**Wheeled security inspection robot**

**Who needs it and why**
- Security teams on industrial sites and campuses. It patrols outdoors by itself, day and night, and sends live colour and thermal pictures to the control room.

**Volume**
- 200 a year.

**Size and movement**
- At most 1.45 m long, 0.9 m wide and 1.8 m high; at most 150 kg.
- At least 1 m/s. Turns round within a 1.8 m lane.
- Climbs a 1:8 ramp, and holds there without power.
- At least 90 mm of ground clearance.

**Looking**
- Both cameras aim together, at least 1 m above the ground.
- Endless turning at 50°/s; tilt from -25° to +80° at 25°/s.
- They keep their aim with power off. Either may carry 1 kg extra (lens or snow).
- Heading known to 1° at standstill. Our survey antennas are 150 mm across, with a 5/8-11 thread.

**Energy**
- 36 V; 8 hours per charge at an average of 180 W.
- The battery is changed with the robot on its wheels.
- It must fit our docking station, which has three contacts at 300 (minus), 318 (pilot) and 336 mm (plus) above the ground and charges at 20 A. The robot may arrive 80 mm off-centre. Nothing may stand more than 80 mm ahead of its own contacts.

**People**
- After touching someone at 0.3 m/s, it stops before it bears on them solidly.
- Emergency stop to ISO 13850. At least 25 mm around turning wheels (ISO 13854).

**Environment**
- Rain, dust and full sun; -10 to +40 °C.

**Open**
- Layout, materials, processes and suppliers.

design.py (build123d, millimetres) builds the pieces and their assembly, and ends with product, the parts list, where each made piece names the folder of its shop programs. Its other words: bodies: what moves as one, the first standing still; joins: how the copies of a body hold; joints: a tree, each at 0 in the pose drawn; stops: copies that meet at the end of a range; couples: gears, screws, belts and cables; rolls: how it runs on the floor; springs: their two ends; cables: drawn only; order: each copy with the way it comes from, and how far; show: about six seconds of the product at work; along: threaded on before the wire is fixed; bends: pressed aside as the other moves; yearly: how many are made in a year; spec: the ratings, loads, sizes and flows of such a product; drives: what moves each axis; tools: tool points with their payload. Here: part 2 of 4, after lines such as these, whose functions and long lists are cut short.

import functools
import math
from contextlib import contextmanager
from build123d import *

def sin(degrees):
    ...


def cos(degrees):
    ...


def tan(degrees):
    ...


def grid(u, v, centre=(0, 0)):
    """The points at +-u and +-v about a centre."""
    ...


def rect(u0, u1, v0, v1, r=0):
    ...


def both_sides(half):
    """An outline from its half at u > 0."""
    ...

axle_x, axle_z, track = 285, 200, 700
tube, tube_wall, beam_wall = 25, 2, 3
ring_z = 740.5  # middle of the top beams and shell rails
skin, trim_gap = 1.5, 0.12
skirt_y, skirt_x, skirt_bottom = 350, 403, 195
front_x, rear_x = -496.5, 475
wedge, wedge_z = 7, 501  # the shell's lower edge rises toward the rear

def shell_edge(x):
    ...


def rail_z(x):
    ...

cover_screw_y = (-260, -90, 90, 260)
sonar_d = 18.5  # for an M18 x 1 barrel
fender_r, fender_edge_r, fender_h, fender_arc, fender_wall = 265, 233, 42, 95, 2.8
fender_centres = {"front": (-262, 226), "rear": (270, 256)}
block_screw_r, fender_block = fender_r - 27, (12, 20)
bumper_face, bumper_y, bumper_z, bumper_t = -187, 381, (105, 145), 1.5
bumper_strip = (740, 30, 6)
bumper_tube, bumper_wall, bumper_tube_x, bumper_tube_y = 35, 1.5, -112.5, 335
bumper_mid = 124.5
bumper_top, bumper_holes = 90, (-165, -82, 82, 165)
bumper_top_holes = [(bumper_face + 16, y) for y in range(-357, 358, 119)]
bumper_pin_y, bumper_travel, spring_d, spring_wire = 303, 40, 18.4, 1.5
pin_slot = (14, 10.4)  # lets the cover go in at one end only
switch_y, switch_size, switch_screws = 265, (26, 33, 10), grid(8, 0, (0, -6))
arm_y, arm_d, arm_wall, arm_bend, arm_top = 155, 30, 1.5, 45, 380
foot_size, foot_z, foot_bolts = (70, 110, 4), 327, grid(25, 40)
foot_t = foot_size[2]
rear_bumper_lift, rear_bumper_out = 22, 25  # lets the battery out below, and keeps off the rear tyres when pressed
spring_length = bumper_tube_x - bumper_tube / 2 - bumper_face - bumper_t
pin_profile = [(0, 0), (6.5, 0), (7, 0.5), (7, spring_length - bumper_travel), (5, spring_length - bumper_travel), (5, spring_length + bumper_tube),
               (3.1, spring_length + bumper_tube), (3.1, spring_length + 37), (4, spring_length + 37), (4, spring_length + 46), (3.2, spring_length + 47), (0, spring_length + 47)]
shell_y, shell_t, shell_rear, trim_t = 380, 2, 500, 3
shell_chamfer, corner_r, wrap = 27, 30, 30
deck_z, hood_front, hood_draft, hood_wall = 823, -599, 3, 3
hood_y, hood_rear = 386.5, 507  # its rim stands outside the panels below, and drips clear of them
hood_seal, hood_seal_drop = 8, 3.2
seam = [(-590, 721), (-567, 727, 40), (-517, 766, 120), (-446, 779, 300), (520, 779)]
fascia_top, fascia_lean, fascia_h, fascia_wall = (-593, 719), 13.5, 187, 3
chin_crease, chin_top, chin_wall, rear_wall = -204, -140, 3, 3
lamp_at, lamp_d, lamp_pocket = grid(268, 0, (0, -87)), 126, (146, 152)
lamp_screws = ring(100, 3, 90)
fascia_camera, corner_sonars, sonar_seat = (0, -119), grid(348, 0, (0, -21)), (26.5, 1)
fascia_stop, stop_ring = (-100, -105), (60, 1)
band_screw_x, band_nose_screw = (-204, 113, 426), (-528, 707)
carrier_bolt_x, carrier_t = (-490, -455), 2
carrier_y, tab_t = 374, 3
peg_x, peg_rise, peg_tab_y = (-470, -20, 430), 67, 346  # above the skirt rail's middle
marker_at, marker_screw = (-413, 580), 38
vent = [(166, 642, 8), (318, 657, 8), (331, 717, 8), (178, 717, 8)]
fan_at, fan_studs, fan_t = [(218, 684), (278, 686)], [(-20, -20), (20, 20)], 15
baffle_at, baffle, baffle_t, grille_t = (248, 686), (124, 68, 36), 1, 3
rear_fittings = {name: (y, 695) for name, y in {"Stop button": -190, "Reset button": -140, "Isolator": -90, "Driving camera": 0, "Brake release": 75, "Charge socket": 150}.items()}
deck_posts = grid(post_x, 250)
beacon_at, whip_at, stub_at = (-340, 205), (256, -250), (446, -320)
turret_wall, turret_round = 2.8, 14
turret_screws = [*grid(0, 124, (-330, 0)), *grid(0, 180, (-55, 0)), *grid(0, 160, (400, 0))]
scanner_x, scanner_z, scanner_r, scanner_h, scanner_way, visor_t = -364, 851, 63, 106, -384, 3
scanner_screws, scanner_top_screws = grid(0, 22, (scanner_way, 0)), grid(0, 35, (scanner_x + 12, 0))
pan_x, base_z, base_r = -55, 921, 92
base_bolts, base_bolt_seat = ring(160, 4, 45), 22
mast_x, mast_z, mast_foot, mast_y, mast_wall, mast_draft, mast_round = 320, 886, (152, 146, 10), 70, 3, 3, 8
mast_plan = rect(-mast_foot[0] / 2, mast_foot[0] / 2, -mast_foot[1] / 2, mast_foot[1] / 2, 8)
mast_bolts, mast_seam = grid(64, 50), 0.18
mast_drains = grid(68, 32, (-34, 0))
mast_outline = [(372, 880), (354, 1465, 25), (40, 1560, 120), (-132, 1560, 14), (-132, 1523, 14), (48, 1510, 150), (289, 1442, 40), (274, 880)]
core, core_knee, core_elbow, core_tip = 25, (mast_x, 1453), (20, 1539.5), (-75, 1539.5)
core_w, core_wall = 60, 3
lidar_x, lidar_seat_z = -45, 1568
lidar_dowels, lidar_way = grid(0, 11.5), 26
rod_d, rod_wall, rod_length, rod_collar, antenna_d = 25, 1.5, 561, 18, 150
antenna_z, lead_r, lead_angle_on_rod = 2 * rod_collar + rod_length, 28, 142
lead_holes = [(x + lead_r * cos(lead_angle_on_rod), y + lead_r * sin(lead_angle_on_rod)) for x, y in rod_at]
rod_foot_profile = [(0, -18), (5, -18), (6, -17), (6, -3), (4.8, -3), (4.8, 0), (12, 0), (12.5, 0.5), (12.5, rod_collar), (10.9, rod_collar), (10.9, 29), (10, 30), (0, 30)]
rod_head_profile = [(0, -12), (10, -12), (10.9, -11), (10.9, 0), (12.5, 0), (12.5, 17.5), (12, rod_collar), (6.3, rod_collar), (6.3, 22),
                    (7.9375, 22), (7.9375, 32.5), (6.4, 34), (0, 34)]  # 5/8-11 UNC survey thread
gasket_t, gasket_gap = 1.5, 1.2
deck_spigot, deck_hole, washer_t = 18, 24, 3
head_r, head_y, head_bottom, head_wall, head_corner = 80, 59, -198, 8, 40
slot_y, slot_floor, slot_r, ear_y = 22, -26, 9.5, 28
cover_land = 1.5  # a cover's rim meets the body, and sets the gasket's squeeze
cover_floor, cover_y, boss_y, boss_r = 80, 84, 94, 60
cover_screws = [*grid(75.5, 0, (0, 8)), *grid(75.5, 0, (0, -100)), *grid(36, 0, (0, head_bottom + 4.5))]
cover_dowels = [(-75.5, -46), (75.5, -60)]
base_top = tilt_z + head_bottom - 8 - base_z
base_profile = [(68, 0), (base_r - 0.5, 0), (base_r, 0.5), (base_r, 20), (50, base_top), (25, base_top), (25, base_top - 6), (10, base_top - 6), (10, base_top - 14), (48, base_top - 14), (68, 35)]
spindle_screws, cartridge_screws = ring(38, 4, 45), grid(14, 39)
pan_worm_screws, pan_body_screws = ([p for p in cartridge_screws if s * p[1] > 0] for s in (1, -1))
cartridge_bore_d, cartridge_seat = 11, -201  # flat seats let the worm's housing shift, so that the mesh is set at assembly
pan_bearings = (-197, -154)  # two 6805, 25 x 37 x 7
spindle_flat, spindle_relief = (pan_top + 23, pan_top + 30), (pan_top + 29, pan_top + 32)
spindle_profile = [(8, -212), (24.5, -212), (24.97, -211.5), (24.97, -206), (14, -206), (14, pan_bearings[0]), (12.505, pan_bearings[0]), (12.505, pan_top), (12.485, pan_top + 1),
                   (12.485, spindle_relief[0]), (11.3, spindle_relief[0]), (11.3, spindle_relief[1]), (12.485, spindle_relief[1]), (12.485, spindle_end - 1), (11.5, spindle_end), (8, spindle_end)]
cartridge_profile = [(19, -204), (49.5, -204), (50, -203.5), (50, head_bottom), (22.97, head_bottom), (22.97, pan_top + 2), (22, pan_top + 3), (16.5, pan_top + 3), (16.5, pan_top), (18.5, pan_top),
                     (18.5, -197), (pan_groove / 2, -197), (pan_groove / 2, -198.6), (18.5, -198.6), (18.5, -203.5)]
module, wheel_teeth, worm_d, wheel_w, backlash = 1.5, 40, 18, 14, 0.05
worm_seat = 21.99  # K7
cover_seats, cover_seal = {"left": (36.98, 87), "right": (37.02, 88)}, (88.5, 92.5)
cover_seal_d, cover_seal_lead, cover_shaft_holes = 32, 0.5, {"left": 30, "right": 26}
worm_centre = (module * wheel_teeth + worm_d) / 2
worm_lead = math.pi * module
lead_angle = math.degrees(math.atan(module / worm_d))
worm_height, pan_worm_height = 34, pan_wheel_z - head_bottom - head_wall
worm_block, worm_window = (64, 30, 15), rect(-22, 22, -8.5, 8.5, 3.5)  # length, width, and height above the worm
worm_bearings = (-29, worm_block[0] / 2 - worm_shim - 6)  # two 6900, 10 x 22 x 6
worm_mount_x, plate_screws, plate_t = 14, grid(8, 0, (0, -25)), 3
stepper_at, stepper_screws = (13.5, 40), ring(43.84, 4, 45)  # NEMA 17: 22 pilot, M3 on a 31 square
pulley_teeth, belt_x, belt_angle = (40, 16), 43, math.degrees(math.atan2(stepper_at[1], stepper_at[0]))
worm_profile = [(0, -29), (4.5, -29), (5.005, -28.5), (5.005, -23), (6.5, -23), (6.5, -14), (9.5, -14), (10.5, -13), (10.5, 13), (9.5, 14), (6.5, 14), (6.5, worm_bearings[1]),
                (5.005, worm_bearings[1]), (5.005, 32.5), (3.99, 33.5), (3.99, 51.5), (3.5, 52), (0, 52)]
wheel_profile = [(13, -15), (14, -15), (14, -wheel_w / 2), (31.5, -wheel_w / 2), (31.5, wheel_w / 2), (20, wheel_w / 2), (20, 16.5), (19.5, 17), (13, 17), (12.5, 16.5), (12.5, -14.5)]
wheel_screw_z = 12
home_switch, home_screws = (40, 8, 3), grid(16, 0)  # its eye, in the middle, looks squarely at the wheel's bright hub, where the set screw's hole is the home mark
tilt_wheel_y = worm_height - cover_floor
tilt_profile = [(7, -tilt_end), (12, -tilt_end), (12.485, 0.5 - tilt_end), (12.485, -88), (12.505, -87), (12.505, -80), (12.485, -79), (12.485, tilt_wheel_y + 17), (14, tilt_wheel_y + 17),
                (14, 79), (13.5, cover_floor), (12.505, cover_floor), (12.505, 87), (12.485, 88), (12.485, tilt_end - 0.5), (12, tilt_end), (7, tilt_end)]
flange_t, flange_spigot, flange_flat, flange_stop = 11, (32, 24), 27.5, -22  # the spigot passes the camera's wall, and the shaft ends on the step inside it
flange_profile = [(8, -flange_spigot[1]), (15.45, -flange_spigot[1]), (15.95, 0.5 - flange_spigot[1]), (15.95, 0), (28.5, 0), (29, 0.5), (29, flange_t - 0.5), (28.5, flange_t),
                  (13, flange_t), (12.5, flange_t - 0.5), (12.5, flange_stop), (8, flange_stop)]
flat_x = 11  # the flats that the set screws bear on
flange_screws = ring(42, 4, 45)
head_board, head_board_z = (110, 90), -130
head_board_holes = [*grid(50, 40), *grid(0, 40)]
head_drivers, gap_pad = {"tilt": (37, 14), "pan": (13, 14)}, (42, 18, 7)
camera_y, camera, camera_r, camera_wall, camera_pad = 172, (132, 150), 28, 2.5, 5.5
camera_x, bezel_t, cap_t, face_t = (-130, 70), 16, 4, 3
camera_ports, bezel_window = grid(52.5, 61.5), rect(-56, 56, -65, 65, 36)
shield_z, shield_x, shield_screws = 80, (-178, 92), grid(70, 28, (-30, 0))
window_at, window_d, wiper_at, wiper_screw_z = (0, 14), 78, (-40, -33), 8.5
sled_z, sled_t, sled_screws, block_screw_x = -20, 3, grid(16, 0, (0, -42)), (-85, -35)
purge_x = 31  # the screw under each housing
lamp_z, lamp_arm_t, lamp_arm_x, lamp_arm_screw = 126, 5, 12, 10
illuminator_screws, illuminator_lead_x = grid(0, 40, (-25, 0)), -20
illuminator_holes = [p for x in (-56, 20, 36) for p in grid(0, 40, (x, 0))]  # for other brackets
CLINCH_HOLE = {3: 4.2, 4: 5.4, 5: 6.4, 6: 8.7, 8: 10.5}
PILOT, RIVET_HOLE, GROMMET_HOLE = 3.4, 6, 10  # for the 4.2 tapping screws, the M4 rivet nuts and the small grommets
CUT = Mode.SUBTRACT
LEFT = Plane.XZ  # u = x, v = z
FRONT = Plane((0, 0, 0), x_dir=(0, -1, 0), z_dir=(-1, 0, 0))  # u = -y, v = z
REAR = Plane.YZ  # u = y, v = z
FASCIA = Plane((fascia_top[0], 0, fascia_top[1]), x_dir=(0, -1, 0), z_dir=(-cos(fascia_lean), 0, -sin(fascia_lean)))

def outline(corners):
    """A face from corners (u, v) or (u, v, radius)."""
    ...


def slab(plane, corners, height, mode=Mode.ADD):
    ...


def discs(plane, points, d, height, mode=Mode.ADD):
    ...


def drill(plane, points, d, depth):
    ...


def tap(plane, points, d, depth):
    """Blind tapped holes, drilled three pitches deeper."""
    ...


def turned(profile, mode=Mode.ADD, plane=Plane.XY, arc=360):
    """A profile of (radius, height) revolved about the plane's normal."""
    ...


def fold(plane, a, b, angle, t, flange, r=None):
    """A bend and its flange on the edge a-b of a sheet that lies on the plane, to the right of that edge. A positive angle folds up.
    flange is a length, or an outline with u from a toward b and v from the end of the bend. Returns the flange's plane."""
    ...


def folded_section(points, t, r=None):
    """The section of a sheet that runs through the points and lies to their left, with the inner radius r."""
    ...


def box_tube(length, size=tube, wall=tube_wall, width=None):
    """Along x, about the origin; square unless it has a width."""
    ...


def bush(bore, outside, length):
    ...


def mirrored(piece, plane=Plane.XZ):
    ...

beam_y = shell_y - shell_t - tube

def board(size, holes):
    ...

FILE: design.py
def fender_section(inset, below=0):
    """From the middle of the dish over its arc to the skirt, as (radius, height)."""
    r = fender_arc - inset
    end = math.degrees(math.acos((fender_arc - fender_h - below) / r))
    arc = [(fender_flat + r * sin(a), fender_h - fender_arc + r * cos(a)) for a in (0, end / 2, end)]
    with BuildSketch(Plane.XZ) as sketch:
        with BuildLine():
            ThreePointArc(*arc)
            Polyline(arc[-1], (0, -below), (0, fender_h - inset), arc[0])
        make_face()
    return sketch.sketch


def fender_cuts(end):
    """About the centre of the left one's dish: what lies beside the skirt, the middle of the wheel arch, and the corner that is cut away."""
    x, z = fender_centres[end]
    if end == "front":
        return rect(front_x - x, -1 - x, skirt_bottom - z, 300), (-axle_x - x, axle_z - z), rect(-300, -150, -100, 320 - z)
    return rect(1 - x, rear_x - x, skirt_bottom - z, 300), (axle_x - x, axle_z - z), rect(100, 300, -100, 360 - z)


def fender(end):
    """The left one; z points away from the skirt."""
    keep, arch, corner = fender_cuts(end)
    with BuildPart() as part:
        revolve(fender_section(0))
        revolve(fender_section(fender_wall, 1), mode=CUT)
        slab(Plane.XY, keep, fender_h + 1, Mode.INTERSECT)
        discs(Plane.XY, [arch], 2 * fender_edge_r, fender_h + 1, CUT)
        slab(Plane.XY, corner, fender_h, CUT)
    return part.part


def make_fender_front_left():
    return fender("front")


def make_fender_front_right():
    return mirrored(fender("front"), Plane.YZ)


def make_fender_rear_left():
    return fender("rear")


def make_fender_rear_right():
    return mirrored(fender("rear"), Plane.YZ)


fender_flat = fender_r - math.sqrt(fender_arc ** 2 - (fender_arc - fender_h) ** 2)
block_slope = math.degrees(math.asin((block_screw_r - fender_flat) / (fender_arc - fender_wall)))
block_h = fender_h - fender_arc + (fender_arc - fender_wall) * cos(block_slope) - 0.35


def make_fender_block():
    """Bonded inside the fender, it takes a screw from behind the skirt"""
    u, v = fender_block[0] / 2, fender_block[1] / 2
    with BuildPart() as part:
        slab(LEFT.offset(-v), [(-u, 0), (u, 0), (u, block_h - u * tan(block_slope)), (-u, block_h + u * tan(block_slope))], 2 * v)
        discs(Plane.XY, [(0, 0)], PILOT, fender_h, CUT)
    return part.part


# ---------------------------------------------------------------- bumpers
def make_bumper_cover():
    t, low, high = bumper_t, *bumper_z
    inner, y, top = FRONT.offset(-bumper_face - t), bumper_y - 2 * t, high - 2 * t
    step = y - 1 - bumper_tube_y
    with BuildPart() as part:
        slab(inner, rect(-y, y, low, top), t)
        fold(inner, (1 - y, top), (y - 1, top), -90, t, [(0, 0), (2 * y - 2, 0), (2 * y - 2, 28), (2 * y - 2 - step, 28, 2), (2 * y - 2 - step, bumper_top, 3), (step, bumper_top, 3), (step, 28, 2), (0, 28)])
        fold(inner, (y, top - 1), (y, low), -90, t, 28)
        fold(inner, (-y, low), (-y, top - 1), -90, t, 28)
        face = FRONT.offset(-bumper_face)
        drill(face, grid(bumper_pin_y, 0, (0, bumper_mid)), 6.6, t)
        drill(face, [(u, bumper_mid) for u in bumper_holes], 13, t)
        drill(face, [(0, bumper_mid)], 16, t)
        drill(face, grid(12, 8, (0, bumper_mid)), 3.4, t)
        drill(Plane.XY.offset(high), bumper_top_holes, 4.5, t)
    return part.part


def make_bumper_tube():
    with BuildPart() as part:
        box_tube(2 * bumper_tube_y, bumper_tube, bumper_wall)
        with BuildSketch(LEFT.offset(bumper_tube / 2)):
            with Locations(*grid(bumper_pin_y, 0)):
                SlotOverall(*pin_slot)
        extrude(amount=-bumper_wall, mode=CUT)
        back = LEFT.offset(bumper_wall - bumper_tube / 2)
        drill(back, grid(bumper_pin_y, 0), 10.5, bumper_wall)
        drill(back, [(y + u, v) for y in (-switch_y, switch_y) for u, v in switch_screws], RIVET_HOLE, bumper_wall)
    return part.part


arm_x = -foot_t - arm_d / 2
arm_start = bumper_tube_x + bumper_tube / 2


def bumper_arm(out):
    with BuildPart() as part:
        with BuildLine(LEFT):
            FilletPolyline((arm_start, bumper_mid), (arm_x + out, bumper_mid), (arm_x + out, arm_top), radius=arm_bend)
        with BuildSketch(REAR.offset(arm_start)):
            with Locations((0, bumper_mid)):
                Circle(arm_d / 2)
                Circle(arm_d / 2 - arm_wall, mode=CUT)
        sweep()
    return part.part


def make_bumper_arm_front():
    return bumper_arm(0)


def make_bumper_arm_rear():
    return bumper_arm(rear_bumper_out)


def make_bumper_foot():
    with BuildPart() as part:
        slab(Plane.XY, rect(-foot_size[0] / 2, foot_size[0] / 2, -foot_size[1] / 2, foot_size[1] / 2, 8), foot_t)
        discs(Plane.XY, foot_bolts, 9, foot_t, CUT)
    return part.part


def make_bumper_strip():
    """Rubber on the bumper's face; the heads of the pins' screws lie sunk in its holes"""
    length, width, t = bumper_strip
    with BuildPart() as part:
        slab(Plane.XY, rect(-length / 2, length / 2, -width / 2, width / 2, 3), t)
        discs(Plane.XY, grid(bumper_pin_y, 0), 14, t, CUT)
    return part.part


def make_bumper_pin():
    with BuildPart() as part:
        turned(pin_profile)
        tap(Plane.XY.rotated((180, 0, 0)), [(0, 0)], 6, 13)
    return part.part


def make_bumper_spring():
    """Drawn as the tube that its coils fill"""
    return bush(spring_d - 2 * spring_wire, spring_d, spring_length)


def make_bumper_switch():
    """Behind the tube, it looks up at the cover's top, which slides over it 2.5 away"""
    width, height, t = switch_size
    with BuildPart() as part:
        slab(Plane.XY, rect(-width / 2, width / 2, -height / 2, height / 2, 1), t)
        discs(Plane.XY, switch_screws, 4.5, t, CUT)
    return part.part


# ---------------------------------------------------------------- shell
def wrap_x(z):
    """Where the fascia's corners end on the robot's sides."""
    return fascia_top[0] + (wrap + 0.6) / cos(fascia_lean) + (fascia_top[1] - z) * tan(fascia_lean)


side_end = shell_rear - wrap + trim_t - 0.5
band_screws = [*[(x, ring_z) for x in band_screw_x], band_nose_screw]
pegs = [(x - peg_rise * sin(wedge), rail_z(x) + peg_rise * cos(wedge)) for x in peg_x]
marker_screws = [(marker_at[0] + u * cos(5), marker_at[1] + u * sin(5)) for u in (-marker_screw, marker_screw)]
fan_stud_at = [(x + u, z + v) for x, z in fan_at for u, v in fan_studs]


def make_side_shell_left():
    inner, face = LEFT.offset(shell_y - shell_t), LEFT.offset(shell_y)
    crease = shell_chamfer + 2 * shell_t * tan(22.5)
    a, b = (side_end, shell_edge(side_end) + crease), (wrap_x(527), shell_edge(wrap_x(527)) + crease)
    top = [(wrap_x(727), 727), *[(p[0], p[1] - 1, *p[2:]) for p in seam[2:-1]], (side_end, seam[-1][1] - 1)]
    length = math.dist(a, b)
    with BuildPart() as part:
        slab(inner, [a, b, *top], shell_t)
        fold(inner, a, b, -45, shell_t, [(0, 0), (length, 0), (length - 4, 35), (4, 35)])
        drill(face, band_screws, 4.8, shell_t)
        drill(face, marker_screws, 4.5, shell_t)
        drill(face, [marker_at], 12, shell_t)
        drill(face, fan_at, 46, shell_t)
        drill(face, fan_stud_at, 3, shell_t)
    return part.part


def make_side_shell_right():
    return mirrored(make_side_shell_left())


def make_side_band():
    """Band and panel are of the side's own metal, and grow with it."""
    with BuildPart() as part:
        slab(LEFT, [(wrap_x(716), 716), (-505, 746, 120), (-440, 751, 300), (side_end, 751), (side_end, 729), (-290, 729, 3), (-353, 644, 3), (-478, 631, 3), (wrap_x(580), 580)], skin)
        drill(LEFT.offset(skin), band_screws, 4.8, skin)
    return part.part


def make_side_panel():
    with BuildPart() as part:
        slab(LEFT, [(-351, 644, 3), (-322, 577, 4), (side_end, 663), (side_end, 728), (-289, 728, 3)], skin)
        slab(LEFT, vent, skin, CUT)
    return part.part


def make_vent_grille():
    """About the window's lower front corner."""
    corners = [(x - vent[0][0], z - vent[0][1], r) for x, z, r in vent]
    with BuildPart() as part:
        extrude(offset(outline(corners), -0.3, mode=Mode.PRIVATE), amount=grille_t, dir=(0, 0, 1))
        for k in range(12):
            x, z = 12 + 11.2 * k, 8 + 1.1 * k
            slab(Plane.XY, [(x, z), (x + 6, z), (x + 6 + (68 - z) / 6, 68), (x + (68 - z) / 6, 68)], grille_t, CUT)
    return part.part


def make_fan_baffle():
    """Open above and below: spray that passes the fans strikes it, and drips down outside the tub"""
    x, height, depth = baffle[0] / 2, *baffle[1:]
    with BuildPart() as part:
        slab(LEFT.offset(-height / 2), folded_section([(-x - 14, 0), (-x, 0), (-x, depth), (x, depth), (x, 0), (x + 14, 0)], baffle_t), height)
    return part.part


def make_filter_mat():
    with BuildPart() as part:
        slab(Plane.XY.offset(baffle[2]), rect(1 - baffle[0] / 2, baffle[0] / 2 - 1, -baffle[1] / 2, baffle[1] / 2), fan_t - baffle[2] - 4)
    return part.part


def make_fan():
    with BuildPart() as part:
        slab(Plane.XY, rect(-25, 25, -25, 25, 4), fan_t)
        discs(Plane.XY, [(0, 0)], 47, fan_t, CUT)
        discs(Plane.XY.offset(1), [(0, 0)], 24, 14)
        for k in range(4):
            slab(Plane.XY.offset(12).rotated((0, 0, 90 * k)), rect(10, 24, -1.5, 1.5), 3)
        for k in range(7):
            slab(Plane.XY.offset(3).rotated((0, 0, 360 / 7 * k)), [(10, -4), (22, -3), (21, 7), (10, 3)], 2)
        discs(Plane.XY, grid(20, 20), 3.4, fan_t, CUT)
    return part.part


def make_marker():
    with BuildPart() as part:
        slab(Plane.XY, rect(-56, 56, -26, 26, 7), 4)
        with BuildSketch(Plane.XY.offset(4)):
            RectangleRounded(106, 46, 7)
        extrude(amount=13, taper=12)
        with BuildSketch(Plane.XY.offset(17)):
            with GridLocations(1, 9, 1, 4):
                Rectangle(90, 2)
        extrude(amount=-1, mode=CUT)
        discs(Plane.XY, grid(marker_screw, 0), 4, 9, CUT)
    return part.part


def end_plan(half, face, r, inset, v):
    """The plan of a formed end at the height v: its face at z = face, round corners, and sides with draft."""
    half, face, deep = half - inset + 0.1, face - inset, face - wrap - 14
    lean = tan(3)
    corners = both_sides([(half + (face - r + inset - deep) * lean, deep), (half - (r - inset) * lean, face, r - inset)])
    return Plane((0, v, 0), x_dir=(1, 0, 0), z_dir=(0, -1, 0)) * outline(corners)


def end_body(face, crease, top, inset):
    """A shell end with its chamfer below the crease; its face looks along +z."""
    crease += inset * tan(22.5)
    with BuildPart() as part:
        extrude(end_plan(shell_y, face, corner_r, inset, crease), amount=top - crease, dir=(0, 1, 0))
        loft([end_plan(shell_y, face, corner_r, inset, crease), end_plan(shell_y, face, corner_r, inset + 25, crease - 25)], ruled=True)
    return part.part


chin_face = -fascia_wall - 0.2
chin_corners = [[(side * 400, -130), (side * 400, -169), (side * 186, -169, 6), (side * 186, -130)] for side in (-1, 1)]
rear_crease, rear_top = shell_edge(side_end) + shell_chamfer, seam[-1][1] - 1


def make_chin():
    with BuildPart() as part:
        add(end_body(chin_face, chin_crease, chin_top + 20, 0))
        add(end_body(chin_face, chin_crease, chin_top + 30, chin_wall), mode=CUT)
        slab(Plane.XY.offset(-wrap), rect(-400, 400, chin_crease - 23, chin_top - 5), wrap, Mode.INTERSECT)
        for corner in chin_corners:
            slab(Plane.XY, corner, -wrap, CUT)
    return part.part


def make_rear_panel():
    with BuildPart() as part:
        add(end_body(0, rear_crease, rear_top + 20, 0))
        add(end_body(0, rear_crease, rear_top + 30, rear_wall), mode=CUT)
        slab(Plane.XY.offset(trim_t - wrap), rect(-400, 400, rear_crease - 19, rear_top), wrap, Mode.INTERSECT)
        drill(Plane.XY, [(u, ring_z) for u in cover_screw_y], 4.8, rear_wall)
        drill(Plane.XY, list(rear_fittings.values()), 22.5, rear_wall)
    return part.part


def tapered_pad(centre, size, r, z, height, draft, edge):
    """A drafted, round-cornered pad whose far face has the given size and lies at z, with a rounded edge."""
    with BuildPart() as part:
        with BuildSketch(Plane.XY.offset(z)):
            with Locations(centre):
                RectangleRounded(*size, r)
        extrude(amount=height, taper=-draft)
        fillet(part.edges().filter_by_position(Axis.Z, z - 0.01, z + 0.01), edge)
    return part.part


def fascia_body(inset):
    """The fascia's outer face, or with inset its inner one."""
    grow = inset * tan(40)
    with BuildPart() as part:
        extrude(end_plan(shell_y + trim_t, 0, corner_r + trim_t, inset, -fascia_h - 12 - inset), amount=fascia_h + 24 + 2 * inset, dir=(0, 1, 0))
        floor = [side - 10 + 2 * grow for side in lamp_pocket]
        for centre in lamp_at:
            add(tapered_pad(centre, floor, 22 + grow, fascia_wall - wrap - inset, 30, 10, 3 + inset), mode=CUT)
        fillet([e for e in part.edges().filter_by_position(Axis.Z, -inset - 0.01, -inset + 0.01) if -fascia_h < e.center().Y < 0 and abs(e.center().X) < 346], 4.5 - inset)
    return part.part


camera_seat = (61, 0.5)  # a spot face on which the camera seals
fascia_step = both_sides([(178, -fascia_h - 1), (162, -158)])
fascia_lines = [*[((-178 - v / 8, v), (178 + v / 8, v)) for v in (-22, -46, -68)], ((-183, -6), (-165, -150)), ((183, -6), (165, -150))]


def make_fascia():
    with BuildPart() as part:
        add(fascia_body(0))
        add(fascia_body(fascia_wall), mode=CUT)
        slab(Plane.XY.offset(-wrap), rect(-400, 400, -fascia_h, 0), wrap, Mode.INTERSECT)
        slab(Plane.XY, [(p[0], p[1], 4 * (p[1] > -fascia_h)) for p in fascia_step], -fascia_wall, CUT)
        drill(Plane.XY, [fascia_camera, fascia_stop], 22.5, fascia_wall)
        drill(Plane.XY, [fascia_camera], *camera_seat)
        drill(Plane.XY, lamp_at, 72, wrap)
        drill(Plane.XY, [(x + u, y + v) for x, y in lamp_at for u, v in lamp_screws], 4.8, wrap)
        drill(Plane.XY, corner_sonars, *sonar_seat)
        drill(Plane.XY, corner_sonars, sonar_d, 6)
        for a, b in fascia_lines:
            with BuildSketch():
                SlotCenterPoint((Vector(a) + Vector(b)) / 2, b, 3)
            extrude(amount=-1, mode=CUT)
    return part.part


def make_lamp_carrier():
    """In the fascia's frame: it backs the lamp pockets and hangs under the shell rails"""
    t, under = carrier_t, ring_z - tube / 2
    corner = (under - fascia_top[1] - wrap * sin(fascia_lean)) / cos(fascia_lean)
    angle = 90 + fascia_lean
    top, sheet = corner - 2 * t * tan(angle / 2), Plane.XY.offset(-wrap - t)
    with BuildPart() as part:
        slab(sheet, both_sides([(carrier_y, top), (carrier_y, -60, 10), (340, -150, 20)]), t)
        drill(sheet.offset(t), [fascia_camera, fascia_stop], 30, t)
        fold(sheet, (-carrier_y, top), (carrier_y, top), -angle, t, both_ends([(0, 0), (0, 122, 5), (40, 122, 5), (110, 22, 10)], 2 * carrier_y))
        drill(sheet.offset(t), lamp_at, 72, t)
        drill(sheet.offset(t), corner_sonars, GROMMET_HOLE, t)
        drill(sheet.offset(t), [(x + u, y + v) for x, y in lamp_at for u, v in lamp_screws], 4.8, t)
        level = Plane(FASCIA.location.inverse() * Pos(0, 0, under))
        drill(level, [(x, y) for x in carrier_bolt_x for y in (-beam_y - tube / 2, beam_y + tube / 2)], CLINCH_HOLE[5], t)
    return part.part


def both_ends(half, width):
    return [*half, *[(width - p[0], *p[1:]) for p in reversed(half)]]


def make_stop_spacer():
    """Round the front stop button's nut, it leads a blow from the fascia into the lamp carrier"""
    return bush(42, 50, wrap - fascia_wall)


def make_headlight():
    r = lamp_d / 2
    with BuildPart() as part:
        turned([(0, 17), (22, 15, 40), (38, 8), (42, 8), (44, 18, 4), (r, 18, 6), (r, 0), (35, 0), (35, -26), (25, -36), (0, -36)])
        discs(Plane.XY, lamp_screws, 4, 10, CUT)
    return part.part


def panel_fitting(front, back=26):
    """A unit with an M22 x 1.5 neck for a 22.5 panel hole; its shoulder lies on z = 0."""
    with BuildPart() as part:
        turned([*front, (11, 0), (11, -18), (10, -19), (10, -back), (0, -back)])
    return part.part


def make_driving_camera():
    with BuildPart() as part:
        add(panel_fitting([(0, 9), (9, 8), (12, 4), (21, 4), (23, 11, 1), (29, 11, 3), (30, 0)], 40))
        turned(rect(25, 27, 8, 26), plane=Plane.XY.rotated((0, 0, 30)), arc=120)  # peak
    return part.part


def make_reset_button():
    return panel_fitting([(0, 9), (11, 9, 1), (11, 7), (14.5, 7, 1), (14.5, 0)], 45)


def make_brake_release():
    with BuildPart() as part:
        add(panel_fitting([(0, 12), (13, 12, 1), (14.5, 0)], 45))
        slab(Plane.XY.offset(12), rect(-1, 1, -4, 4), -8, CUT)  # keyway
    return part.part


def make_stop_button():
    return panel_fitting([(0, 30), (14, 29, 10), (20, 24), (20, 18), (11, 16), (11, 8), (15, 8), (15, 0)], 45)


def make_isolator():
    with BuildPart() as part:
        add(panel_fitting([(0, 8), (20, 8), (22, 0)], 45))
        slab(Plane.XY.offset(8), rect(-5, 5, -20, 20, 4), 16)
    return part.part


def make_charge_socket():
    return panel_fitting([(0, 16), (15, 16, 2), (16, 5), (19, 4), (19, 0)], 35)


def make_beacon():
    return panel_fitting([(0, 90), (26, 90, 22), (27, 26), (29, 26), (29, 0)])


def make_whip():
    with BuildPart() as part:
        turned([(0, 660), (3, 660, 2.5), (3, 653, 1), (1.5, 653), (1.2, 312), (3, 308), (5, 305), (5, 272), (3, 268), (1.3, 264), (1.3, 48), (4, 44), (4, 14), (11, 10), (11, 0), (6, 0), (6, -14), (0, -14)])
    return part.part


def make_stub():
    with BuildPart() as part:
        turned([(0, 92), (3.5, 92, 2), (5, 12), (10, 8), (10, 0), (6, 0), (6, -14), (0, -14)])
    return part.part


def hood_body(inset):
    low, lean = 700, tan(hood_draft)
    x0, x1, top = hood_front + inset, hood_rear - inset, deck_z - inset
    with BuildPart() as part:
        with BuildSketch(LEFT):
            with BuildLine():
                start = Vector(x0 - 21 * lean, low)
                lip = Line(start, start + Vector(lean, 1) * (deck_z - low - 45 * (cos(38) - sin(hood_draft)) - 260 * (1 - cos(38)) - inset * sin(hood_draft)))
                nose = JernArc(lip @ 1, lip % 1, 45 - inset, hood_draft - 52)
                brow = JernArc(nose @ 1, nose % 1, 260 - inset, -38)
                FilletPolyline(brow @ 1, (x1 - (top - 721) * lean, top), (x1 + 21 * lean, low), radius=45 - inset)
                Line((x1 + 21 * lean, low), start)
            make_face()
        extrude(amount=400, both=True)
        for side in (-1, 1):
            split(bisect_by=Plane((0, side * (hood_y - inset), 721), z_dir=(0, -side * cos(hood_draft), -sin(hood_draft))))
        fillet([e for e in part.edges() if abs(e.center().Y) > 350 and e.center().Z > low + 1], corner_r + trim_t - inset)
    return part.part


pedestal_way = rect(-96, 96, -91, 91, 6)
hood_ways = [rect(-404, -332, -46, 46, 6), *[[(x + u, v, r) for u, v, r in pedestal_way] for x in (pan_x, mast_x)]]


def make_hood():
    top = Plane.XY.offset(deck_z + 1)
    with BuildPart() as part:
        add(hood_body(0))
        add(hood_body(hood_wall), mode=CUT)
        slab(LEFT.offset(-400), [(-620, 690), (-620, seam[0][1]), *seam, (seam[-1][0], 690)], 800, CUT)
        for way in hood_ways:
            slab(top, way, -10, CUT)
        drill(top, deck_posts, deck_hole, 10)
        drill(top, [whip_at, stub_at], 12.5, 10)
        drill(top, [beacon_at], 22.5, 10)
        drill(top, lead_holes, GROMMET_HOLE, 10)
        drill(top, turret_screws, 4.8, 10)
    return part.part


def make_hood_seal():
    """Stuck inside the hood's rim, it presses on the top edges of the sides, the fascia and the rear panel"""
    low, high = [[(p[0], p[1] + rise, *p[2:]) for p in [(-620, seam[0][1]), *seam]] for rise in (-hood_seal_drop, hood_seal - hood_seal_drop)]
    with BuildPart() as part:
        add(hood_body(hood_wall + 0.05))
        add(hood_body(hood_wall + hood_seal), mode=CUT)
        slab(LEFT.offset(-400), low + high[::-1], 800, Mode.INTERSECT)
    return part.part


# ---------------------------------------------------------------- turret and scanner
def both_flanks(half):
    return [*half, *[(p[0], -p[1], *p[2:]) for p in reversed(half)]]


# each swell of the turret, inside its rounded edges: half plan at z = 790, top line, lean of its walls, radius
turret_swells = [([(-442, -38), (-404, -92), (-280, -92)], [(-450, 840), (-270, 840)], 6, 8),  # plinth
                 ([(-317, -94), (-100, -94)], [(-330, 979), (-258, 971), (-90, 885)], 6, turret_round),  # hump
                 ([(-232, -80), (-170, -152), (30, -152), (230, -126)], [(-240, 912), (72, 912), (240, 858)], 8, turret_round),  # drum
                 ([(100, -140), (444, -136)], [(90, 877), (455, 877)], 8, turret_round)]  # tail
turret_flange = both_flanks([(-452, -46, 20), (-412, -108, 20), (-350, -134, 30), (-235, -134, 20), (-180, -190, 30), (40, -190, 100), (235, -172, 100), (462, -172, 25)])
mast_gap = 4.4  # squeezes the foam round the mast's foot by a quarter
turret_ways = [rect(-402, -334, -44, 44, 10), [(mast_x + u + math.copysign(mast_gap, u), v + math.copysign(mast_gap, v), r + mast_gap) for u, v, r in mast_plan]]
scanner_window, window_z = rect(-500, -288, -82, 82, 50), (847.5, 966)


def turret_body(inset):
    swells = []
    for plan, top, lean, r in turret_swells:
        with BuildPart() as swell:
            extrude(Plane.XY.offset(790) * outline(both_flanks(plan)), amount=max(z for _, z in top) - 789, dir=(0, 0, 1), taper=lean)
            slab(LEFT.offset(-200), [(top[0][0], 780), *top, (top[-1][0], 780)], 400, Mode.INTERSECT)
            offset(amount=r - inset)
        swells.append(swell.part)
    with BuildPart() as part:
        add(swells)
    return part.part


def make_turret():
    top = Plane.XY.offset(1000)
    with BuildPart() as part:
        add(turret_body(0))
        split(bisect_by=Plane.XY.offset(deck_z))
        slab(Plane.XY.offset(deck_z), turret_flange, turret_wall)
        add(turret_body(turret_wall), mode=CUT)
        for way in turret_ways:
            slab(top, way, -170, CUT)
        drill(top, [(pan_x, 0)], 2 * base_r + 4, 170)
        slab(Plane.XY.offset(window_z[0]), scanner_window, window_z[1] - window_z[0], CUT)
        drill(Plane.XY.offset(deck_z + turret_wall), turret_screws, 4.8, turret_wall)
    return part.part


def make_scanner():
    r = scanner_r
    with BuildPart() as part:
        turned([(0, 0), (r, 0), (r, 32, 3), (56, 32), (49, 82), (r, 82, 3), (r, scanner_h, 3), (0, scanner_h)])
        slab(Plane.XY, rect(24, r + 3, -r, r, 5), scanner_h)
        discs(Plane.XY, [(x - scanner_x, y) for x, y in scanner_screws], 5, 10, CUT)
        drill(Plane.XY.offset(scanner_h), [(x - scanner_x, y) for x, y in scanner_top_screws], 4, 9)
    return part.part


def make_scanner_visor():
    t, y = visor_t, scanner_r - 1
    cheek = [(0, 0), (70, 0), (70, 5, 3), (15, 7, 24), (13, 86, 16), (30, 100, 3), (0, 100)]
    with BuildPart() as part:
        slab(Plane.XY, [(52, -y), (52, y), (-69, y, 48), (-69, -y, 48)], t)
        fold(Plane.XY, (52, -y), (-18, -y), -90, t, cheek)
        fold(Plane.XY, (-18, y), (52, y), -90, t, [(70 - p[0], *p[1:]) for p in cheek])
        discs(Plane.XY, [(x - scanner_x, y) for x, y in scanner_top_screws], 4.5, t, CUT)
    return part.part


# ---------------------------------------------------------------- mast and rods
mast_base = mast_z + mast_foot[2]
core_path = [(mast_x, mast_base), core_knee, core_elbow, core_tip]
core_angles = [math.degrees(math.atan2(b[1] - a[1], b[0] - a[0])) for a, b in zip(core_path, core_path[1:])]
core_lengths = [math.dist(a, b) for a, b in zip(core_path, core_path[1:])]
core_mitres = [0, *[(b - a) / 2 for a, b in zip(core_angles, core_angles[1:])], 0]
lidar_notch = rect(lidar_x - 18, lidar_x + 34, -18, 18)
key_notch = rect(lidar_x - 4, lidar_x + 4, -4, 4)  # lets a key reach the lidar's screw
mast_pad = (50, 16, mast_y - mast_wall - core_w / 2 - 0.1)


def mast_body(inset):
    """The left half, which runs 12 past the seam."""
    with BuildPart() as part:
        with BuildSketch(LEFT.offset(-12)):
            add(outline([(p[0], p[1] - 30, 20) if len(p) == 2 else p for p in mast_outline]))
            offset(amount=12 * tan(mast_draft) - inset)
        extrude(amount=mast_y + 12 - inset, dir=LEFT.z_dir, taper=mast_draft)
        fillet(part.edges().group_by(Axis.Y)[0], mast_round - inset)
    return part.part


def make_mast_skin_left():
    with BuildPart() as part:
        add(mast_body(0))
        add(mast_body(mast_wall), mode=CUT)
        slab(LEFT.offset(mast_seam / 2), rect(-200, 400, mast_base + 0.3, 1600), 100, Mode.INTERSECT)
        slab(Plane.XY.offset(core_tip[1] + core / 2), lidar_notch, 30, CUT)
        slab(Plane.XY.offset(core_tip[1]), key_notch, -30, CUT)
        drill(Plane.XY.offset(core_tip[1]), mast_drains, 7, 40)
    return part.part


def make_mast_skin_right():
    return mirrored(make_mast_skin_left())


def core_tube(k):
    """Along x from the origin, mitred to its neighbours"""
    length, start, end = core_lengths[k], core_mitres[k], core_mitres[k + 1]
    box_tube(2 * length + 100, core, core_wall, core_w)
    split(bisect_by=Plane((0, 0, 0), z_dir=(cos(start), 0, -sin(start))))
    split(bisect_by=Plane((length, 0, 0), z_dir=(-cos(end), 0, -sin(end))))


def make_mast_post():
    with BuildPart() as part:
        core_tube(0)
    return part.part


def make_mast_arm():
    with BuildPart() as part:
        core_tube(1)
    return part.part


def make_mast_tip():
    with BuildPart() as part:
        core_tube(2)
        top, x = Plane.XY.offset(core_wall - core / 2), core_elbow[0] - lidar_x
        drill(top, [(x, 0)], 6.6, core_wall)
        drill(top, [(x + u, v) for u, v in lidar_dowels], 4.05, core_wall)
        drill(top, [(x - lidar_way, 0)], GROMMET_HOLE, core_wall)
        drill(Plane.XY.offset(core / 2), [(x, 0)], 11, core_wall)  # for the screw's head
    return part.part


def make_mast_foot():
    t = mast_foot[2]
    with BuildPart() as part:
        slab(Plane.XY, mast_plan, t)
        discs(Plane.XY, mast_bolts, 9, t, CUT)
        discs(Plane.XY, [(0, 0)], 18, t, CUT)
    return part.part


def make_mast_pad():
    length, width, height = mast_pad
    with BuildPart() as part:
        slab(Plane.XY, rect(-length / 2, length / 2, -width / 2, width / 2), height)
    return part.part


seat_h = lidar_seat_z - core_tip[1] - core / 2
seat_profile = [(3.3, 0), (15.5, 0), (16, 0.5), (16, seat_h - 4), (48, seat_h - 4), (48, seat_h), (3.3, seat_h)]


def make_lidar_seat():
    with BuildPart() as part:
        turned(seat_profile)
        drill(Plane.XY.offset(seat_h), [(lidar_way, 0)], 12, 4)  # cable way
        discs(Plane.XY, lidar_dowels, 4, seat_h, CUT)
    return part.part


def make_lidar():
    with BuildPart() as part:
        turned([(0, 0), (51.5, 0), (51.5, 14), (50.5, 14), (50.5, 52), (51.5, 52), (51.5, 62, 4), (0, 64)])
        discs(Plane.XY, [(0, 0)], 6, 12, CUT)
        discs(Plane.XY, lidar_dowels, 4.05, 6, CUT)
    return part.part

def make_rod():
    return bush(rod_d - 2 * rod_wall, rod_d, rod_length)


def make_rod_foot():
    with BuildPart() as part:
        turned(rod_foot_profile)
    return part.part


def make_rod_head():
    with BuildPart() as part:
        turned(rod_head_profile)
    return part.part


def make_antenna_base():
    r = antenna_d / 2
    with BuildPart() as part:
        turned([(7.9375, 0), (14, 0), (16, 12), (40, 16), (r - 3, 26), (r - 3, 29), (0, 29), (0, 19), (7.9375, 19)])
        discs(Plane.XY.offset(20), [(lead_r, 0)], 14, -40)  # TNC socket and plug
    return part.part


def make_antenna_radome():
    r = antenna_d / 2
    with BuildPart() as part:
        turned([(r - 3, 26), (r, 26), (r, 33, 3), (42, 50, 60), (0, 54), (0, 29), (r - 3, 29)])
    return part.part


# ---------------------------------------------------------------- head: pan base and body
def make_pan_base():
    with BuildPart() as part:
        turned(base_profile)
        discs(Plane.XY, base_bolts, 9, base_bolt_seat, CUT)
        discs(Plane.XY.offset(base_bolt_seat), base_bolts, 14, base_top, CUT)
        drill(Plane.XY.offset(base_top), spindle_screws, 5.5, 14)
    return part.part


def make_pan_spindle():
    with BuildPart() as part:
        turned(spindle_profile)
        discs(Plane.XY.offset(-212), spindle_screws, 5, 6, CUT)
        slab(Plane.XY.offset(spindle_flat[0]), rect(flat_x, 15, -15, 15), spindle_flat[1] - spindle_flat[0], CUT)
    return part.part


def make_pan_cartridge():
    with BuildPart() as part:
        turned(cartridge_profile)
        drill(Plane.XY.offset(head_bottom), pan_worm_screws, 5.5, 6)
        drill(Plane.XY.offset(cartridge_seat), pan_worm_screws, cartridge_bore_d, 3)
        with Locations(*[Pos(*p, -204) * Rot(180, 0, 0) for p in pan_body_screws]):
            CounterSinkHole(2.75, 5.6, 6, 90)
    return part.part


def make_pan_spacer():
    return bush(32, 36.8, pan_bearings[1] - pan_bearings[0] - 7)


def make_pan_sleeve():
    """As long as the spacer: the spindle's nut clamps the inner rings through it, and not through the balls."""
    return bush(25.1, 28, pan_bearings[1] - pan_bearings[0] - 7)


def make_slip_ring():
    """Its rotor, the stub on top, turns with the head and is drawn as one with the case"""
    with BuildPart() as part:
        turned([(0, -30), (7.95, -30), (7.95, 0), (11, 0), (11, 2), (4, 2), (4, 9), (0, 9)])
    return part.part


def head_outline(inset=0):
    r = head_r - inset
    return [(-r, head_bottom + inset, head_corner - inset), (r, head_bottom + inset, head_corner - inset), (r, r, r - 0.5), (-r, r, r - 0.5)]


def make_head_body():
    inside, under_slot = head_r - head_wall, slot_floor - 4
    with BuildPart() as part:
        slab(LEFT.offset(-head_y), head_outline(), 2 * head_y)
        slab(REAR.offset(-head_r), rect(-slot_y, slot_y, slot_floor, 100, slot_r), 2 * head_r, CUT)
        slab(LEFT.offset(-head_y), [*head_outline(head_wall)[:2], (inside, under_slot, 10), (-inside, under_slot, 10)], 2 * head_y, CUT)
        for side in (LEFT, Plane.XZ.rotated((0, 0, 180))):
            slab(side.offset(head_y), head_outline(head_wall), ear_y - head_y, CUT)
            drill(side.offset(ear_y), [(0, 0)], 37, 4)  # lip seal
            tap(side.offset(head_y), cover_screws, 4, 11)
            drill(side.offset(head_y), cover_dowels, 4, 7)
        drill(LEFT.offset(ear_y), [(0, 0)], 29, 2 * ear_y)
        floor = Plane.XY.offset(head_bottom + head_wall)
        drill(floor, [(0, 0)], 46, head_wall)
        drill(floor, pan_worm_screws, 5.5, head_wall)
        drill(floor, pan_body_screws, 5, head_wall)
    return part.part


def make_head_gasket():
    with BuildPart() as part:
        slab(Plane.XY, head_outline(cover_land + 0.1), gasket_t)
        slab(Plane.XY, head_outline(head_wall + 2), gasket_t, CUT)
        discs(Plane.XY, cover_screws + cover_dowels, 4.2, gasket_t, CUT)
    return part.part


cover_face, cover_wall, cover_lug, cover_round, board_boss = head_y + gasket_gap, 12, 6, 12, 6
worm_screws = grid(worm_mount_x, 0, (0, -worm_centre))
board_screws = [(u, v + head_board_z) for u, v in head_board_holes]


def head_cover(side):
    """z is the distance from the head's middle plane."""
    face, rim, (seat, shoulder) = Plane.XY.offset(cover_face), Plane.XY.offset(head_y), cover_seats[side]
    with BuildPart() as lid:
        slab(rim, head_outline(), cover_y - head_y)
        fillet(lid.edges().group_by(Axis.Z)[-1], cover_round)
    add(lid.part)
    discs(face, [(0, 0)], 2 * boss_r, boss_y - cover_face)
    slab(rim, head_outline(cover_land), gasket_gap, CUT)
    slab(face, head_outline(cover_wall), cover_floor - cover_face, CUT)
    seal_r, hole_r = cover_seal_d / 2, cover_shaft_holes[side] / 2
    if side == "left":
        seal_seat = [(hole_r, shoulder), (hole_r, cover_seal[0]), (seal_r, cover_seal[0]), (seal_r, boss_y - cover_seal_lead), (seal_r + cover_seal_lead, boss_y)]
    else:
        seal_seat = [(seal_r, shoulder), (seal_r, cover_seal[1]), (hole_r, cover_seal[1]), (hole_r, boss_y)]
    turned([(0, cover_floor), (19, cover_floor), (seat / 2, cover_floor + 0.5), (seat / 2, shoulder), *seal_seat, (0, boss_y)], CUT)
    discs(face, cover_screws, 4.5, cover_lug, CUT)
    discs(face, cover_dowels, 4.03, 7, CUT)
    for u, v in cover_screws:
        away = (math.copysign(20, u), 0) if v > head_bottom + 10 else (0, -20)
        with BuildSketch(face.offset(cover_lug)) as scallop:
            SlotCenterPoint((u + away[0] / 2, v + away[1] / 2), (u, v), 9)
        extrude(scallop.sketch, amount=30, dir=(0, 0, 1), mode=CUT)


def make_head_cover_right():
    with BuildPart() as part:
        head_cover("right")
    return part.part


def make_head_cover_left():
    with BuildPart() as part:
        head_cover("left")
        drill(Plane.XY.offset(boss_y), worm_screws, 5.5, boss_y - cover_floor)
        drill(Plane.XY.offset(boss_y), worm_screws, 10, 6)
        discs(Plane.XY.offset(cover_floor), board_screws, 9, -board_boss)
        tap(Plane.XY.offset(cover_floor - board_boss).rotated((180, 0, 0)), [(u, -v) for u, v in board_screws], 3, 5.5)
    return part.part


def make_head_board():
    return board(head_board, head_board_holes)


def make_gap_pad():
    """It leads the stepper drivers' heat from the board into the cover"""
    length, width, t = gap_pad
    with BuildPart() as part:
        slab(Plane.XY, rect(-length / 2, length / 2, -width / 2, width / 2), t)
    return part.part


# ---------------------------------------------------------------- worm drive of both head axes
# The worm lies along x, and its wheel turns about z at y = -worm_centre. Each pair is lapped in, and packed with EP gear grease.
# The wheel is hobbed straight across, without a throat
worm_gap = worm_lead / 2 - 2.5 * module * tan(20)  # width at the root
block_end = worm_block[0] / 2
pulley_r = [teeth / math.pi - 0.25 for teeth in pulley_teeth]  # GT2


def make_worm():
    root, tip = worm_d / 2 - 1.25 * module, worm_d / 2 + module + 0.3
    flare = (tip - root) * tan(20)
    with BuildPart() as groove:
        with BuildLine():
            Helix(worm_lead, worm_lead, worm_d / 2)
        with BuildSketch(Plane.XZ):
            Polygon((root, -worm_gap / 2), (tip, -worm_gap / 2 - flare), (tip, worm_gap / 2 + flare), (root, worm_gap / 2), align=None)
        sweep(is_frenet=True)
    with BuildPart() as part:
        turned(worm_profile)
        for k in range(-4, 4):
            add(groove.part.moved(Location((0, 0, k * worm_lead))), mode=CUT)
        slab(Plane.XY.offset(36), rect(3.2, 5, -5, 5), 16, CUT)
    return part.part


def make_worm_wheel():
    pitch_r = module * wheel_teeth / 2
    base_circle = pitch_r * cos(20)

    def flank(r, side):
        angle = math.acos(base_circle / max(r, base_circle))
        half = (math.pi * module / 2 + backlash) / 2 / pitch_r - (tan(20) - math.radians(20)) + math.tan(angle) - angle
        return (r * math.cos(half), side * r * math.sin(half))

    radii = (pitch_r - 1.25 * module, pitch_r - 0.2, pitch_r + module + 0.3)
    twist = math.degrees((wheel_w + 2) * tan(lead_angle) / pitch_r)
    with BuildSketch() as gap:
        with BuildLine():
            for side in (-1, 1):
                ThreePointArc(*[flank(r, side) for r in radii])
            for r in radii[::2]:
                Line(flank(r, -1), flank(r, 1))
        make_face()
    space = Solid.extrude_linear_with_rotation(gap.face(), (0, 0, 0), (0, 0, wheel_w + 2), twist).moved(Location((0, 0, -wheel_w / 2 - 1), -twist / 2))
    with BuildPart() as part:
        turned(wheel_profile)
        with PolarLocations(0, wheel_teeth):
            add(space, mode=CUT)
        discs(REAR, [(0, wheel_screw_z)], 5, 21, CUT)
    return part.part


def worm_housing(foot_to_worm):
    length, width, top = worm_block
    with BuildPart() as part:
        slab(Plane.XY.offset(-foot_to_worm), rect(-block_end, block_end, -width / 2, width / 2), foot_to_worm + top)
        drill(REAR.offset(block_end), [(0, 0)], worm_seat, block_end - worm_bearings[0])
        drill(REAR.offset(block_end), [(0, 0)], 18, length)
        slab(LEFT.offset(width / 2), worm_window, -9, CUT)
        tap(REAR.offset(block_end), plate_screws, 4, 9)
        tap(Plane.XY.offset(-foot_to_worm).rotated((180, 0, 0)), grid(worm_mount_x, 0), 5, 14)
        tap(LEFT.offset(width / 2), [(u, wheel_screw_z) for u, _ in home_screws], 2.5, 6)
    return part.part


def make_worm_housing():
    return worm_housing(worm_height)


def make_pan_worm_housing():
    return worm_housing(pan_worm_height)


def make_motor_plate():
    y, z = stepper_at
    with BuildPart() as part:
        slab(Plane.XY, [(-15, -32, 3), (15, -32, 3), (15, 2, 10), (y + 21, z - 21, 4), (y + 21, z + 21, 3), (y - 21, z + 21, 3), (y - 21, 16, 4), (-15, 12, 4)], plate_t)
        discs(Plane.XY, [(0, 0)], 18, plate_t, CUT)
        discs(Plane.XY, plate_screws, 4.5, plate_t, CUT)
        # the motor slides in by 3 to take the belt, and out to tension it
        with BuildSketch():
            for d, spots in ((22.2, [(0, 0)]), (3.4, stepper_screws)):
                with Locations(*[(y + u - cos(belt_angle), z + v - sin(belt_angle)) for u, v in spots]):
                    SlotCenterToCenter(4, d, rotation=belt_angle)
        extrude(amount=plate_t, mode=CUT)
    return part.part


def make_stepper_case():
    with BuildPart() as part:
        slab(Plane.XY, rect(-21, 21, -21, 21), -48)
        chamfer(part.edges().filter_by(Axis.Z), 3)
        slab(Plane.XY.offset(-48), rect(-18, 18, -18, 18, 6), -16)  # encoder
        discs(Plane.XY, [(0, 0)], 22, 2)
        turned([(0, 2), (2.55, 2), (2.55, -8), (11.1, -8), (11.1, -40), (2.55, -40), (2.55, -56), (0, -56)], CUT)
        drill(Plane.XY, stepper_screws, 3, 6)
    return part.part


def make_stepper_rotor():
    with BuildPart() as part:
        turned([(0, 21), (2.49, 21), (2.49, -8.1), (11, -8.1), (11, -39.9), (2.49, -39.9), (2.49, -55), (0, -55)])
        slab(Plane.XY.offset(4), rect(2, 3, -3, 3), 17, CUT)
    return part.part


def make_pulley(r, bore):
    """Its hub starts at z = 0; the teeth are drawn as their outside circle."""
    hub, flange = min(r + 2, 10), r + 2.2
    with BuildPart() as part:
        turned([(bore / 2, 0), (hub, 0), (hub, 6), (flange, 6), (flange, 7), (r, 7), (r, 14), (flange, 14), (flange, 15), (bore / 2, 15)])
        discs(REAR, [(0, 3)], 3, hub, CUT)
    return part.part


def make_belt():
    span, (big, small) = math.hypot(*stepper_at), pulley_r
    lean = math.degrees(math.asin((big - small) / span))
    with BuildPart() as part:
        for grow, mode in ((1.3, Mode.ADD), (0.02, CUT)):
            with BuildSketch(Plane.XY.rotated((0, 0, belt_angle))):
                with BuildLine():
                    a, b = [Vector(x + (r + grow) * sin(lean), (r + grow) * cos(lean)) for x, r in ((0, big), (span, small))]
                    ThreePointArc(a, (-big - grow, 0), (a.X, -a.Y))
                    Line((a.X, -a.Y), (b.X, -b.Y))
                    ThreePointArc((b.X, -b.Y), (span + small + grow, 0), b)
                    Line(b, a)
                make_face()
            extrude(amount=6, dir=(0, 0, 1), mode=mode)
    return part.part


def make_home_switch():
    length, width, t = home_switch
    with BuildPart() as part:
        slab(Plane.XY, rect(-length / 2, length / 2, -width / 2, width / 2, 1), t)
        discs(Plane.XY, home_screws, 2.9, t, CUT)
    return part.part


# ---------------------------------------------------------------- head: tilt shaft and cameras
flange_y = camera_y - camera[0] / 2
flange_screw_y = flange_y - flange_t / 2
# the ways through the tilt shaft's wall pass the leads' plugs (JST GH), and are closed by slit bushes
shaft_way_y, shaft_way_d, lamp_way_d = 45, 12.5, 8
# the flats on its rear and on its top: height, from, to
tilt_flats, lamp_flat = [(flat_x, tilt_wheel_y + 8, tilt_wheel_y + 16), (lamp_arm_x, -19, 19), (lamp_arm_x, shaft_way_y - 9, shaft_way_y + 9)], (12, -7, 7)
RADIAL = (REAR, Plane.XZ.rotated((0, 0, 180)))  # two screws at right angles, from the rear and from below, draw each flange tight on the shaft


def make_tilt_shaft():
    with BuildPart() as part:
        turned(tilt_profile)
        for height, start, end in tilt_flats:
            slab(Plane.XY.offset(start), rect(height, 15, -15, 15), end - start, CUT)
        height, start, end = lamp_flat
        slab(Plane.XY.offset(start), rect(-15, 15, -15, -height), end - start, CUT)
        discs(REAR, grid(0, lamp_arm_screw), 4, 15, CUT)
        discs(REAR, [(0, shaft_way_y)], shaft_way_d, 15, CUT)
        discs(LEFT, [(0, 0)], lamp_way_d, 15, CUT)
        for plane in RADIAL:
            discs(plane, grid(0, flange_screw_y), 5, 15, CUT)
    return part.part


def make_tilt_spacer():
    return bush(25.1, 28, worm_height - 15)


def make_camera_flange():
    with BuildPart() as part:
        turned(flange_profile)
        drill(Plane.XY.offset(flange_t), flange_screws, 4.5, flange_t)
        drill(Plane.XY.offset(flange_t), flange_screws, 7.5, 4.5)
        for plane in RADIAL:
            slab(plane.offset(flange_flat), rect(-15, 15, 0, flange_t), 3, CUT)
            discs(plane, [(0, flange_t / 2)], 5.5, 30, CUT)
    return part.part


def make_lamp_arm():
    t, r = lamp_arm_t, 1.5 * lamp_arm_t
    top = lamp_z - t - r
    sheet = REAR.offset(lamp_arm_x)
    with BuildPart() as part:
        slab(sheet, both_sides([(18, -9, 3), (18, 86, 6), (58, 98, 6), (58, top)]), t)
        fold(sheet, (-58, top), (58, top), -90, t, [(0, 0), (116, 0), (116, 44, 6), (0, 44, 6)], r)
        discs(sheet, grid(lamp_arm_screw, 0), 4.5, t, CUT)
        drill(Plane.XY.offset(lamp_z), [(illuminator_lead_x, 0)], 10, t)
        drill(Plane.XY.offset(lamp_z), illuminator_screws, 5.5, t)
    return part.part


def make_illuminator():
    with BuildPart() as part:
        slab(FRONT.offset(-55), rect(-68, 68, 0, 58, 10), 140)
        fillet(part.edges().group_by(Axis.X)[0], 4)
        slab(FRONT.offset(85), rect(-56, 56, 10, 48, 8), -1.5, CUT)
        discs(Plane.XY, illuminator_screws, 5, 10, CUT)
        discs(Plane.XY, illuminator_holes, 5, 6, CUT)
    return part.part


# A camera housing's own frame: z looks forward from its rear end, y is up.
camera_length = camera_x[1] - camera_x[0]
tube_ends = (gasket_gap, camera_length - gasket_gap)
shield_holes = [(y, camera_x[1] - x) for x, y in shield_screws]


def camera_outline(inset=0):
    return rect(inset - camera[0] / 2, camera[0] / 2 - inset, inset - camera[1] / 2, camera[1] / 2 - inset, camera_r - inset)


def camera_section():
    """The extrusion: two ribs carry the shield, two pads the flange, and four beads the end screws."""
    with BuildSketch() as room:
        add(outline(camera_outline(camera_wall)))
        with Locations(*grid(camera[0] / 2, 0)):
            Rectangle(2 * camera_pad, 44, mode=CUT)
        with Locations(*[(u + math.copysign(1, u), v + math.copysign(1, v)) for u, v in camera_ports]):
            Circle(6, mode=CUT)
        offset(amount=-1.5)
        offset(amount=1.5)
    with BuildSketch() as section:
        add(outline(camera_outline()))
        with Locations(*grid(shield_screws[-1][1], 0, (0, shield_z - 3))):
            Rectangle(9, 6)
        add(room.sketch, mode=CUT)
    return section.sketch


def make_camera_tube_left():
    side = REAR.offset(-camera[0] / 2)
    with BuildPart() as part:
        extrude(Plane.XY.offset(tube_ends[0]) * camera_section(), amount=tube_ends[1] - tube_ends[0], dir=(0, 0, 1))
        tap(Plane.XY.offset(tube_ends[1]), camera_ports, 4, 11)
        tap(Plane.XY.offset(tube_ends[0]).rotated((180, 0, 0)), camera_ports, 4, 11)
        discs(side, [(u, v + camera_x[1]) for u, v in flange_screws], 4, camera_pad, CUT)
        discs(side, [(0, camera_x[1])], flange_spigot[0], camera_pad, CUT)
        drill(LEFT.offset(camera[1] / 2), [(0, camera_x[1] - purge_x)], 4, camera_wall)
        discs(LEFT.offset(-shield_z), shield_holes, 4, 9, CUT)
    return part.part


def make_camera_tube_right():
    return mirrored(make_camera_tube_left(), Plane.YZ)


def make_camera_gasket():
    with BuildPart() as part:
        slab(Plane.XY, camera_outline(), gasket_t)
        slab(Plane.XY, bezel_window, gasket_t, CUT)
        discs(Plane.XY, camera_ports, 4.5, gasket_t, CUT)
    return part.part


def make_bezel():
    with BuildPart() as part:
        slab(Plane.XY, camera_outline(), bezel_t)
        slab(Plane.XY.offset(bezel_t), camera_outline(3), -face_t, CUT)
        slab(Plane.XY, bezel_window, bezel_t, CUT)
        drill(Plane.XY.offset(bezel_t), camera_ports, 4.5, bezel_t)
        drill(Plane.XY.offset(bezel_t), camera_ports, 7.5, face_t + 5)
    return part.part


def make_camera_cap():
    with BuildPart() as part:
        slab(Plane.XY, camera_outline(), cap_t)
        discs(Plane.XY, camera_ports + sled_screws, 4.5, cap_t, CUT)
    return part.part


def make_zoom_face():
    with BuildPart() as part:
        slab(Plane.XY, camera_outline(3.3), face_t)
        discs(Plane.XY, [window_at], window_d - 4, face_t, CUT)
        discs(Plane.XY, [wiper_at], 8, face_t, CUT)
        discs(Plane.XY, [light_sensor_at], 6, face_t, CUT)
    return part.part


def make_thermal_face():
    with BuildPart() as part:
        slab(Plane.XY, camera_outline(3.3), face_t)
        discs(Plane.XY, [(0, 0)], 62, face_t, CUT)
    return part.part


light_sensor_at = (0, -57)
ring_h, glass_t = 1, 3  # the glass lies flush with the ring, whose bevel leads the wiper's blade on
ring_depth = 17
ring_profile = [(33.5, -ring_depth), (36.85, -ring_depth), (36.85, 0), (window_d / 2 + 1, 0), (window_d / 2 + 1, 0.4), (window_d / 2, ring_h), (35, ring_h), (35, ring_h - glass_t), (33.5, ring_h - glass_t)]


def make_window_ring():
    with BuildPart() as part:
        turned(ring_profile)
    return part.part


def make_lens_ring(lens, outside, length):
    """Rubber, with a lead-in: it carries the camera's nose, so that the sled is held at both ends"""
    r = lens / 2 - 0.7
    with BuildPart() as part:
        turned([(r + 2, 0), (outside / 2, 0), (outside / 2, length), (r, length), (r, 2)])
    return part.part


def make_window():
    with BuildPart() as part:
        discs(Plane.XY, [(0, 0)], 69.8, glass_t)
    return part.part


def make_light_sensor():
    with BuildPart() as part:
        turned([(0, 1.5), (3, 1.5), (5, 0), (2.9, 0), (2.9, -12), (0, -12)])
    return part.part


def make_wiper_motor():
    with BuildPart() as part:
        turned([(1.55, face_t), (4, face_t), (4, 0), (8, 0), (8, -38), (0, -38), (0, -8), (5.1, -8), (5.1, -4), (1.55, -4)])
    return part.part


def make_wiper_shaft():
    with BuildPart() as part:
        turned([(0, 11), (1.5, 11), (1.5, -4.1), (5, -4.1), (5, -7.9), (0, -7.9)])
        slab(Plane.XY.offset(5), rect(-2, -1, -2, 2), 6, CUT)
    return part.part


def make_wiper():
    with BuildPart() as part:
        discs(Plane.XY.offset(5), [(0, 0)], 14, 7)
        slab(Plane.XY.offset(8), rect(0, 86, 0, 7, 3), 3)
        discs(Plane.XY.offset(5), [(0, 0)], 3.04, 6, CUT)
        discs(FRONT, [(0, wiper_screw_z)], 3, 7, CUT)
    return part.part


def make_wiper_blade():
    """Its lip is drawn 0.3 into the glass."""
    with BuildPart() as part:
        slab(Plane.XY.offset(8), rect(14, 84, 2.5, 4.5), face_t + ring_h - 0.3 - 8)
    return part.part


block_screws_z = [(0, camera_x[1] - x) for x in block_screw_x]


def make_sled():
    t = sled_t
    with BuildPart() as part:
        slab(Plane.XY, [(-26, sled_z - 2 * t), (26, sled_z - 2 * t), (26, -54, 4), (-26, -54, 4)], t)
        fold(Plane.XY, (-26, sled_z - 2 * t), (26, sled_z - 2 * t), 90, t, [(0, 0), (52, 0), (52, 168, 4), (0, 168, 4)])
        discs(Plane.XY, sled_screws, CLINCH_HOLE[4], t, CUT)
        discs(LEFT.offset(-sled_z), block_screws_z, 4.5, t, CUT)
    return part.part


def make_zoom_block():
    with BuildPart() as part:
        slab(Plane.XY.offset(80), rect(-27, 27, sled_z, 44, 3), 95)
        turned([(0, 175), (29, 175), (29, 205), (28, 206), (25, 206), (24, 201), (0, 204)], plane=Plane((*window_at, 0)))
        discs(LEFT.offset(-sled_z), block_screws_z, 4, -7, CUT)
    return part.part


def make_thermal_core():
    with BuildPart() as part:
        slab(Plane.XY.offset(90), rect(-24, 24, sled_z, 24, 3), 88)
        turned([(0, 178), (30.5, 178), (30.5, 213), (29.5, 214), (28, 214), (24, 206), (18, 206), (17, 210), (14, 210), (10, 206), (10, 202), (0, 202)])
        discs(LEFT.offset(-sled_z), block_screws_z, 4, -7, CUT)
    return part.part


def make_thermal_lens():
    with BuildPart() as part:
        turned([(0, 202), (10, 202), (10, 207), (5, 208.5, 12), (0, 209)])
    return part.part
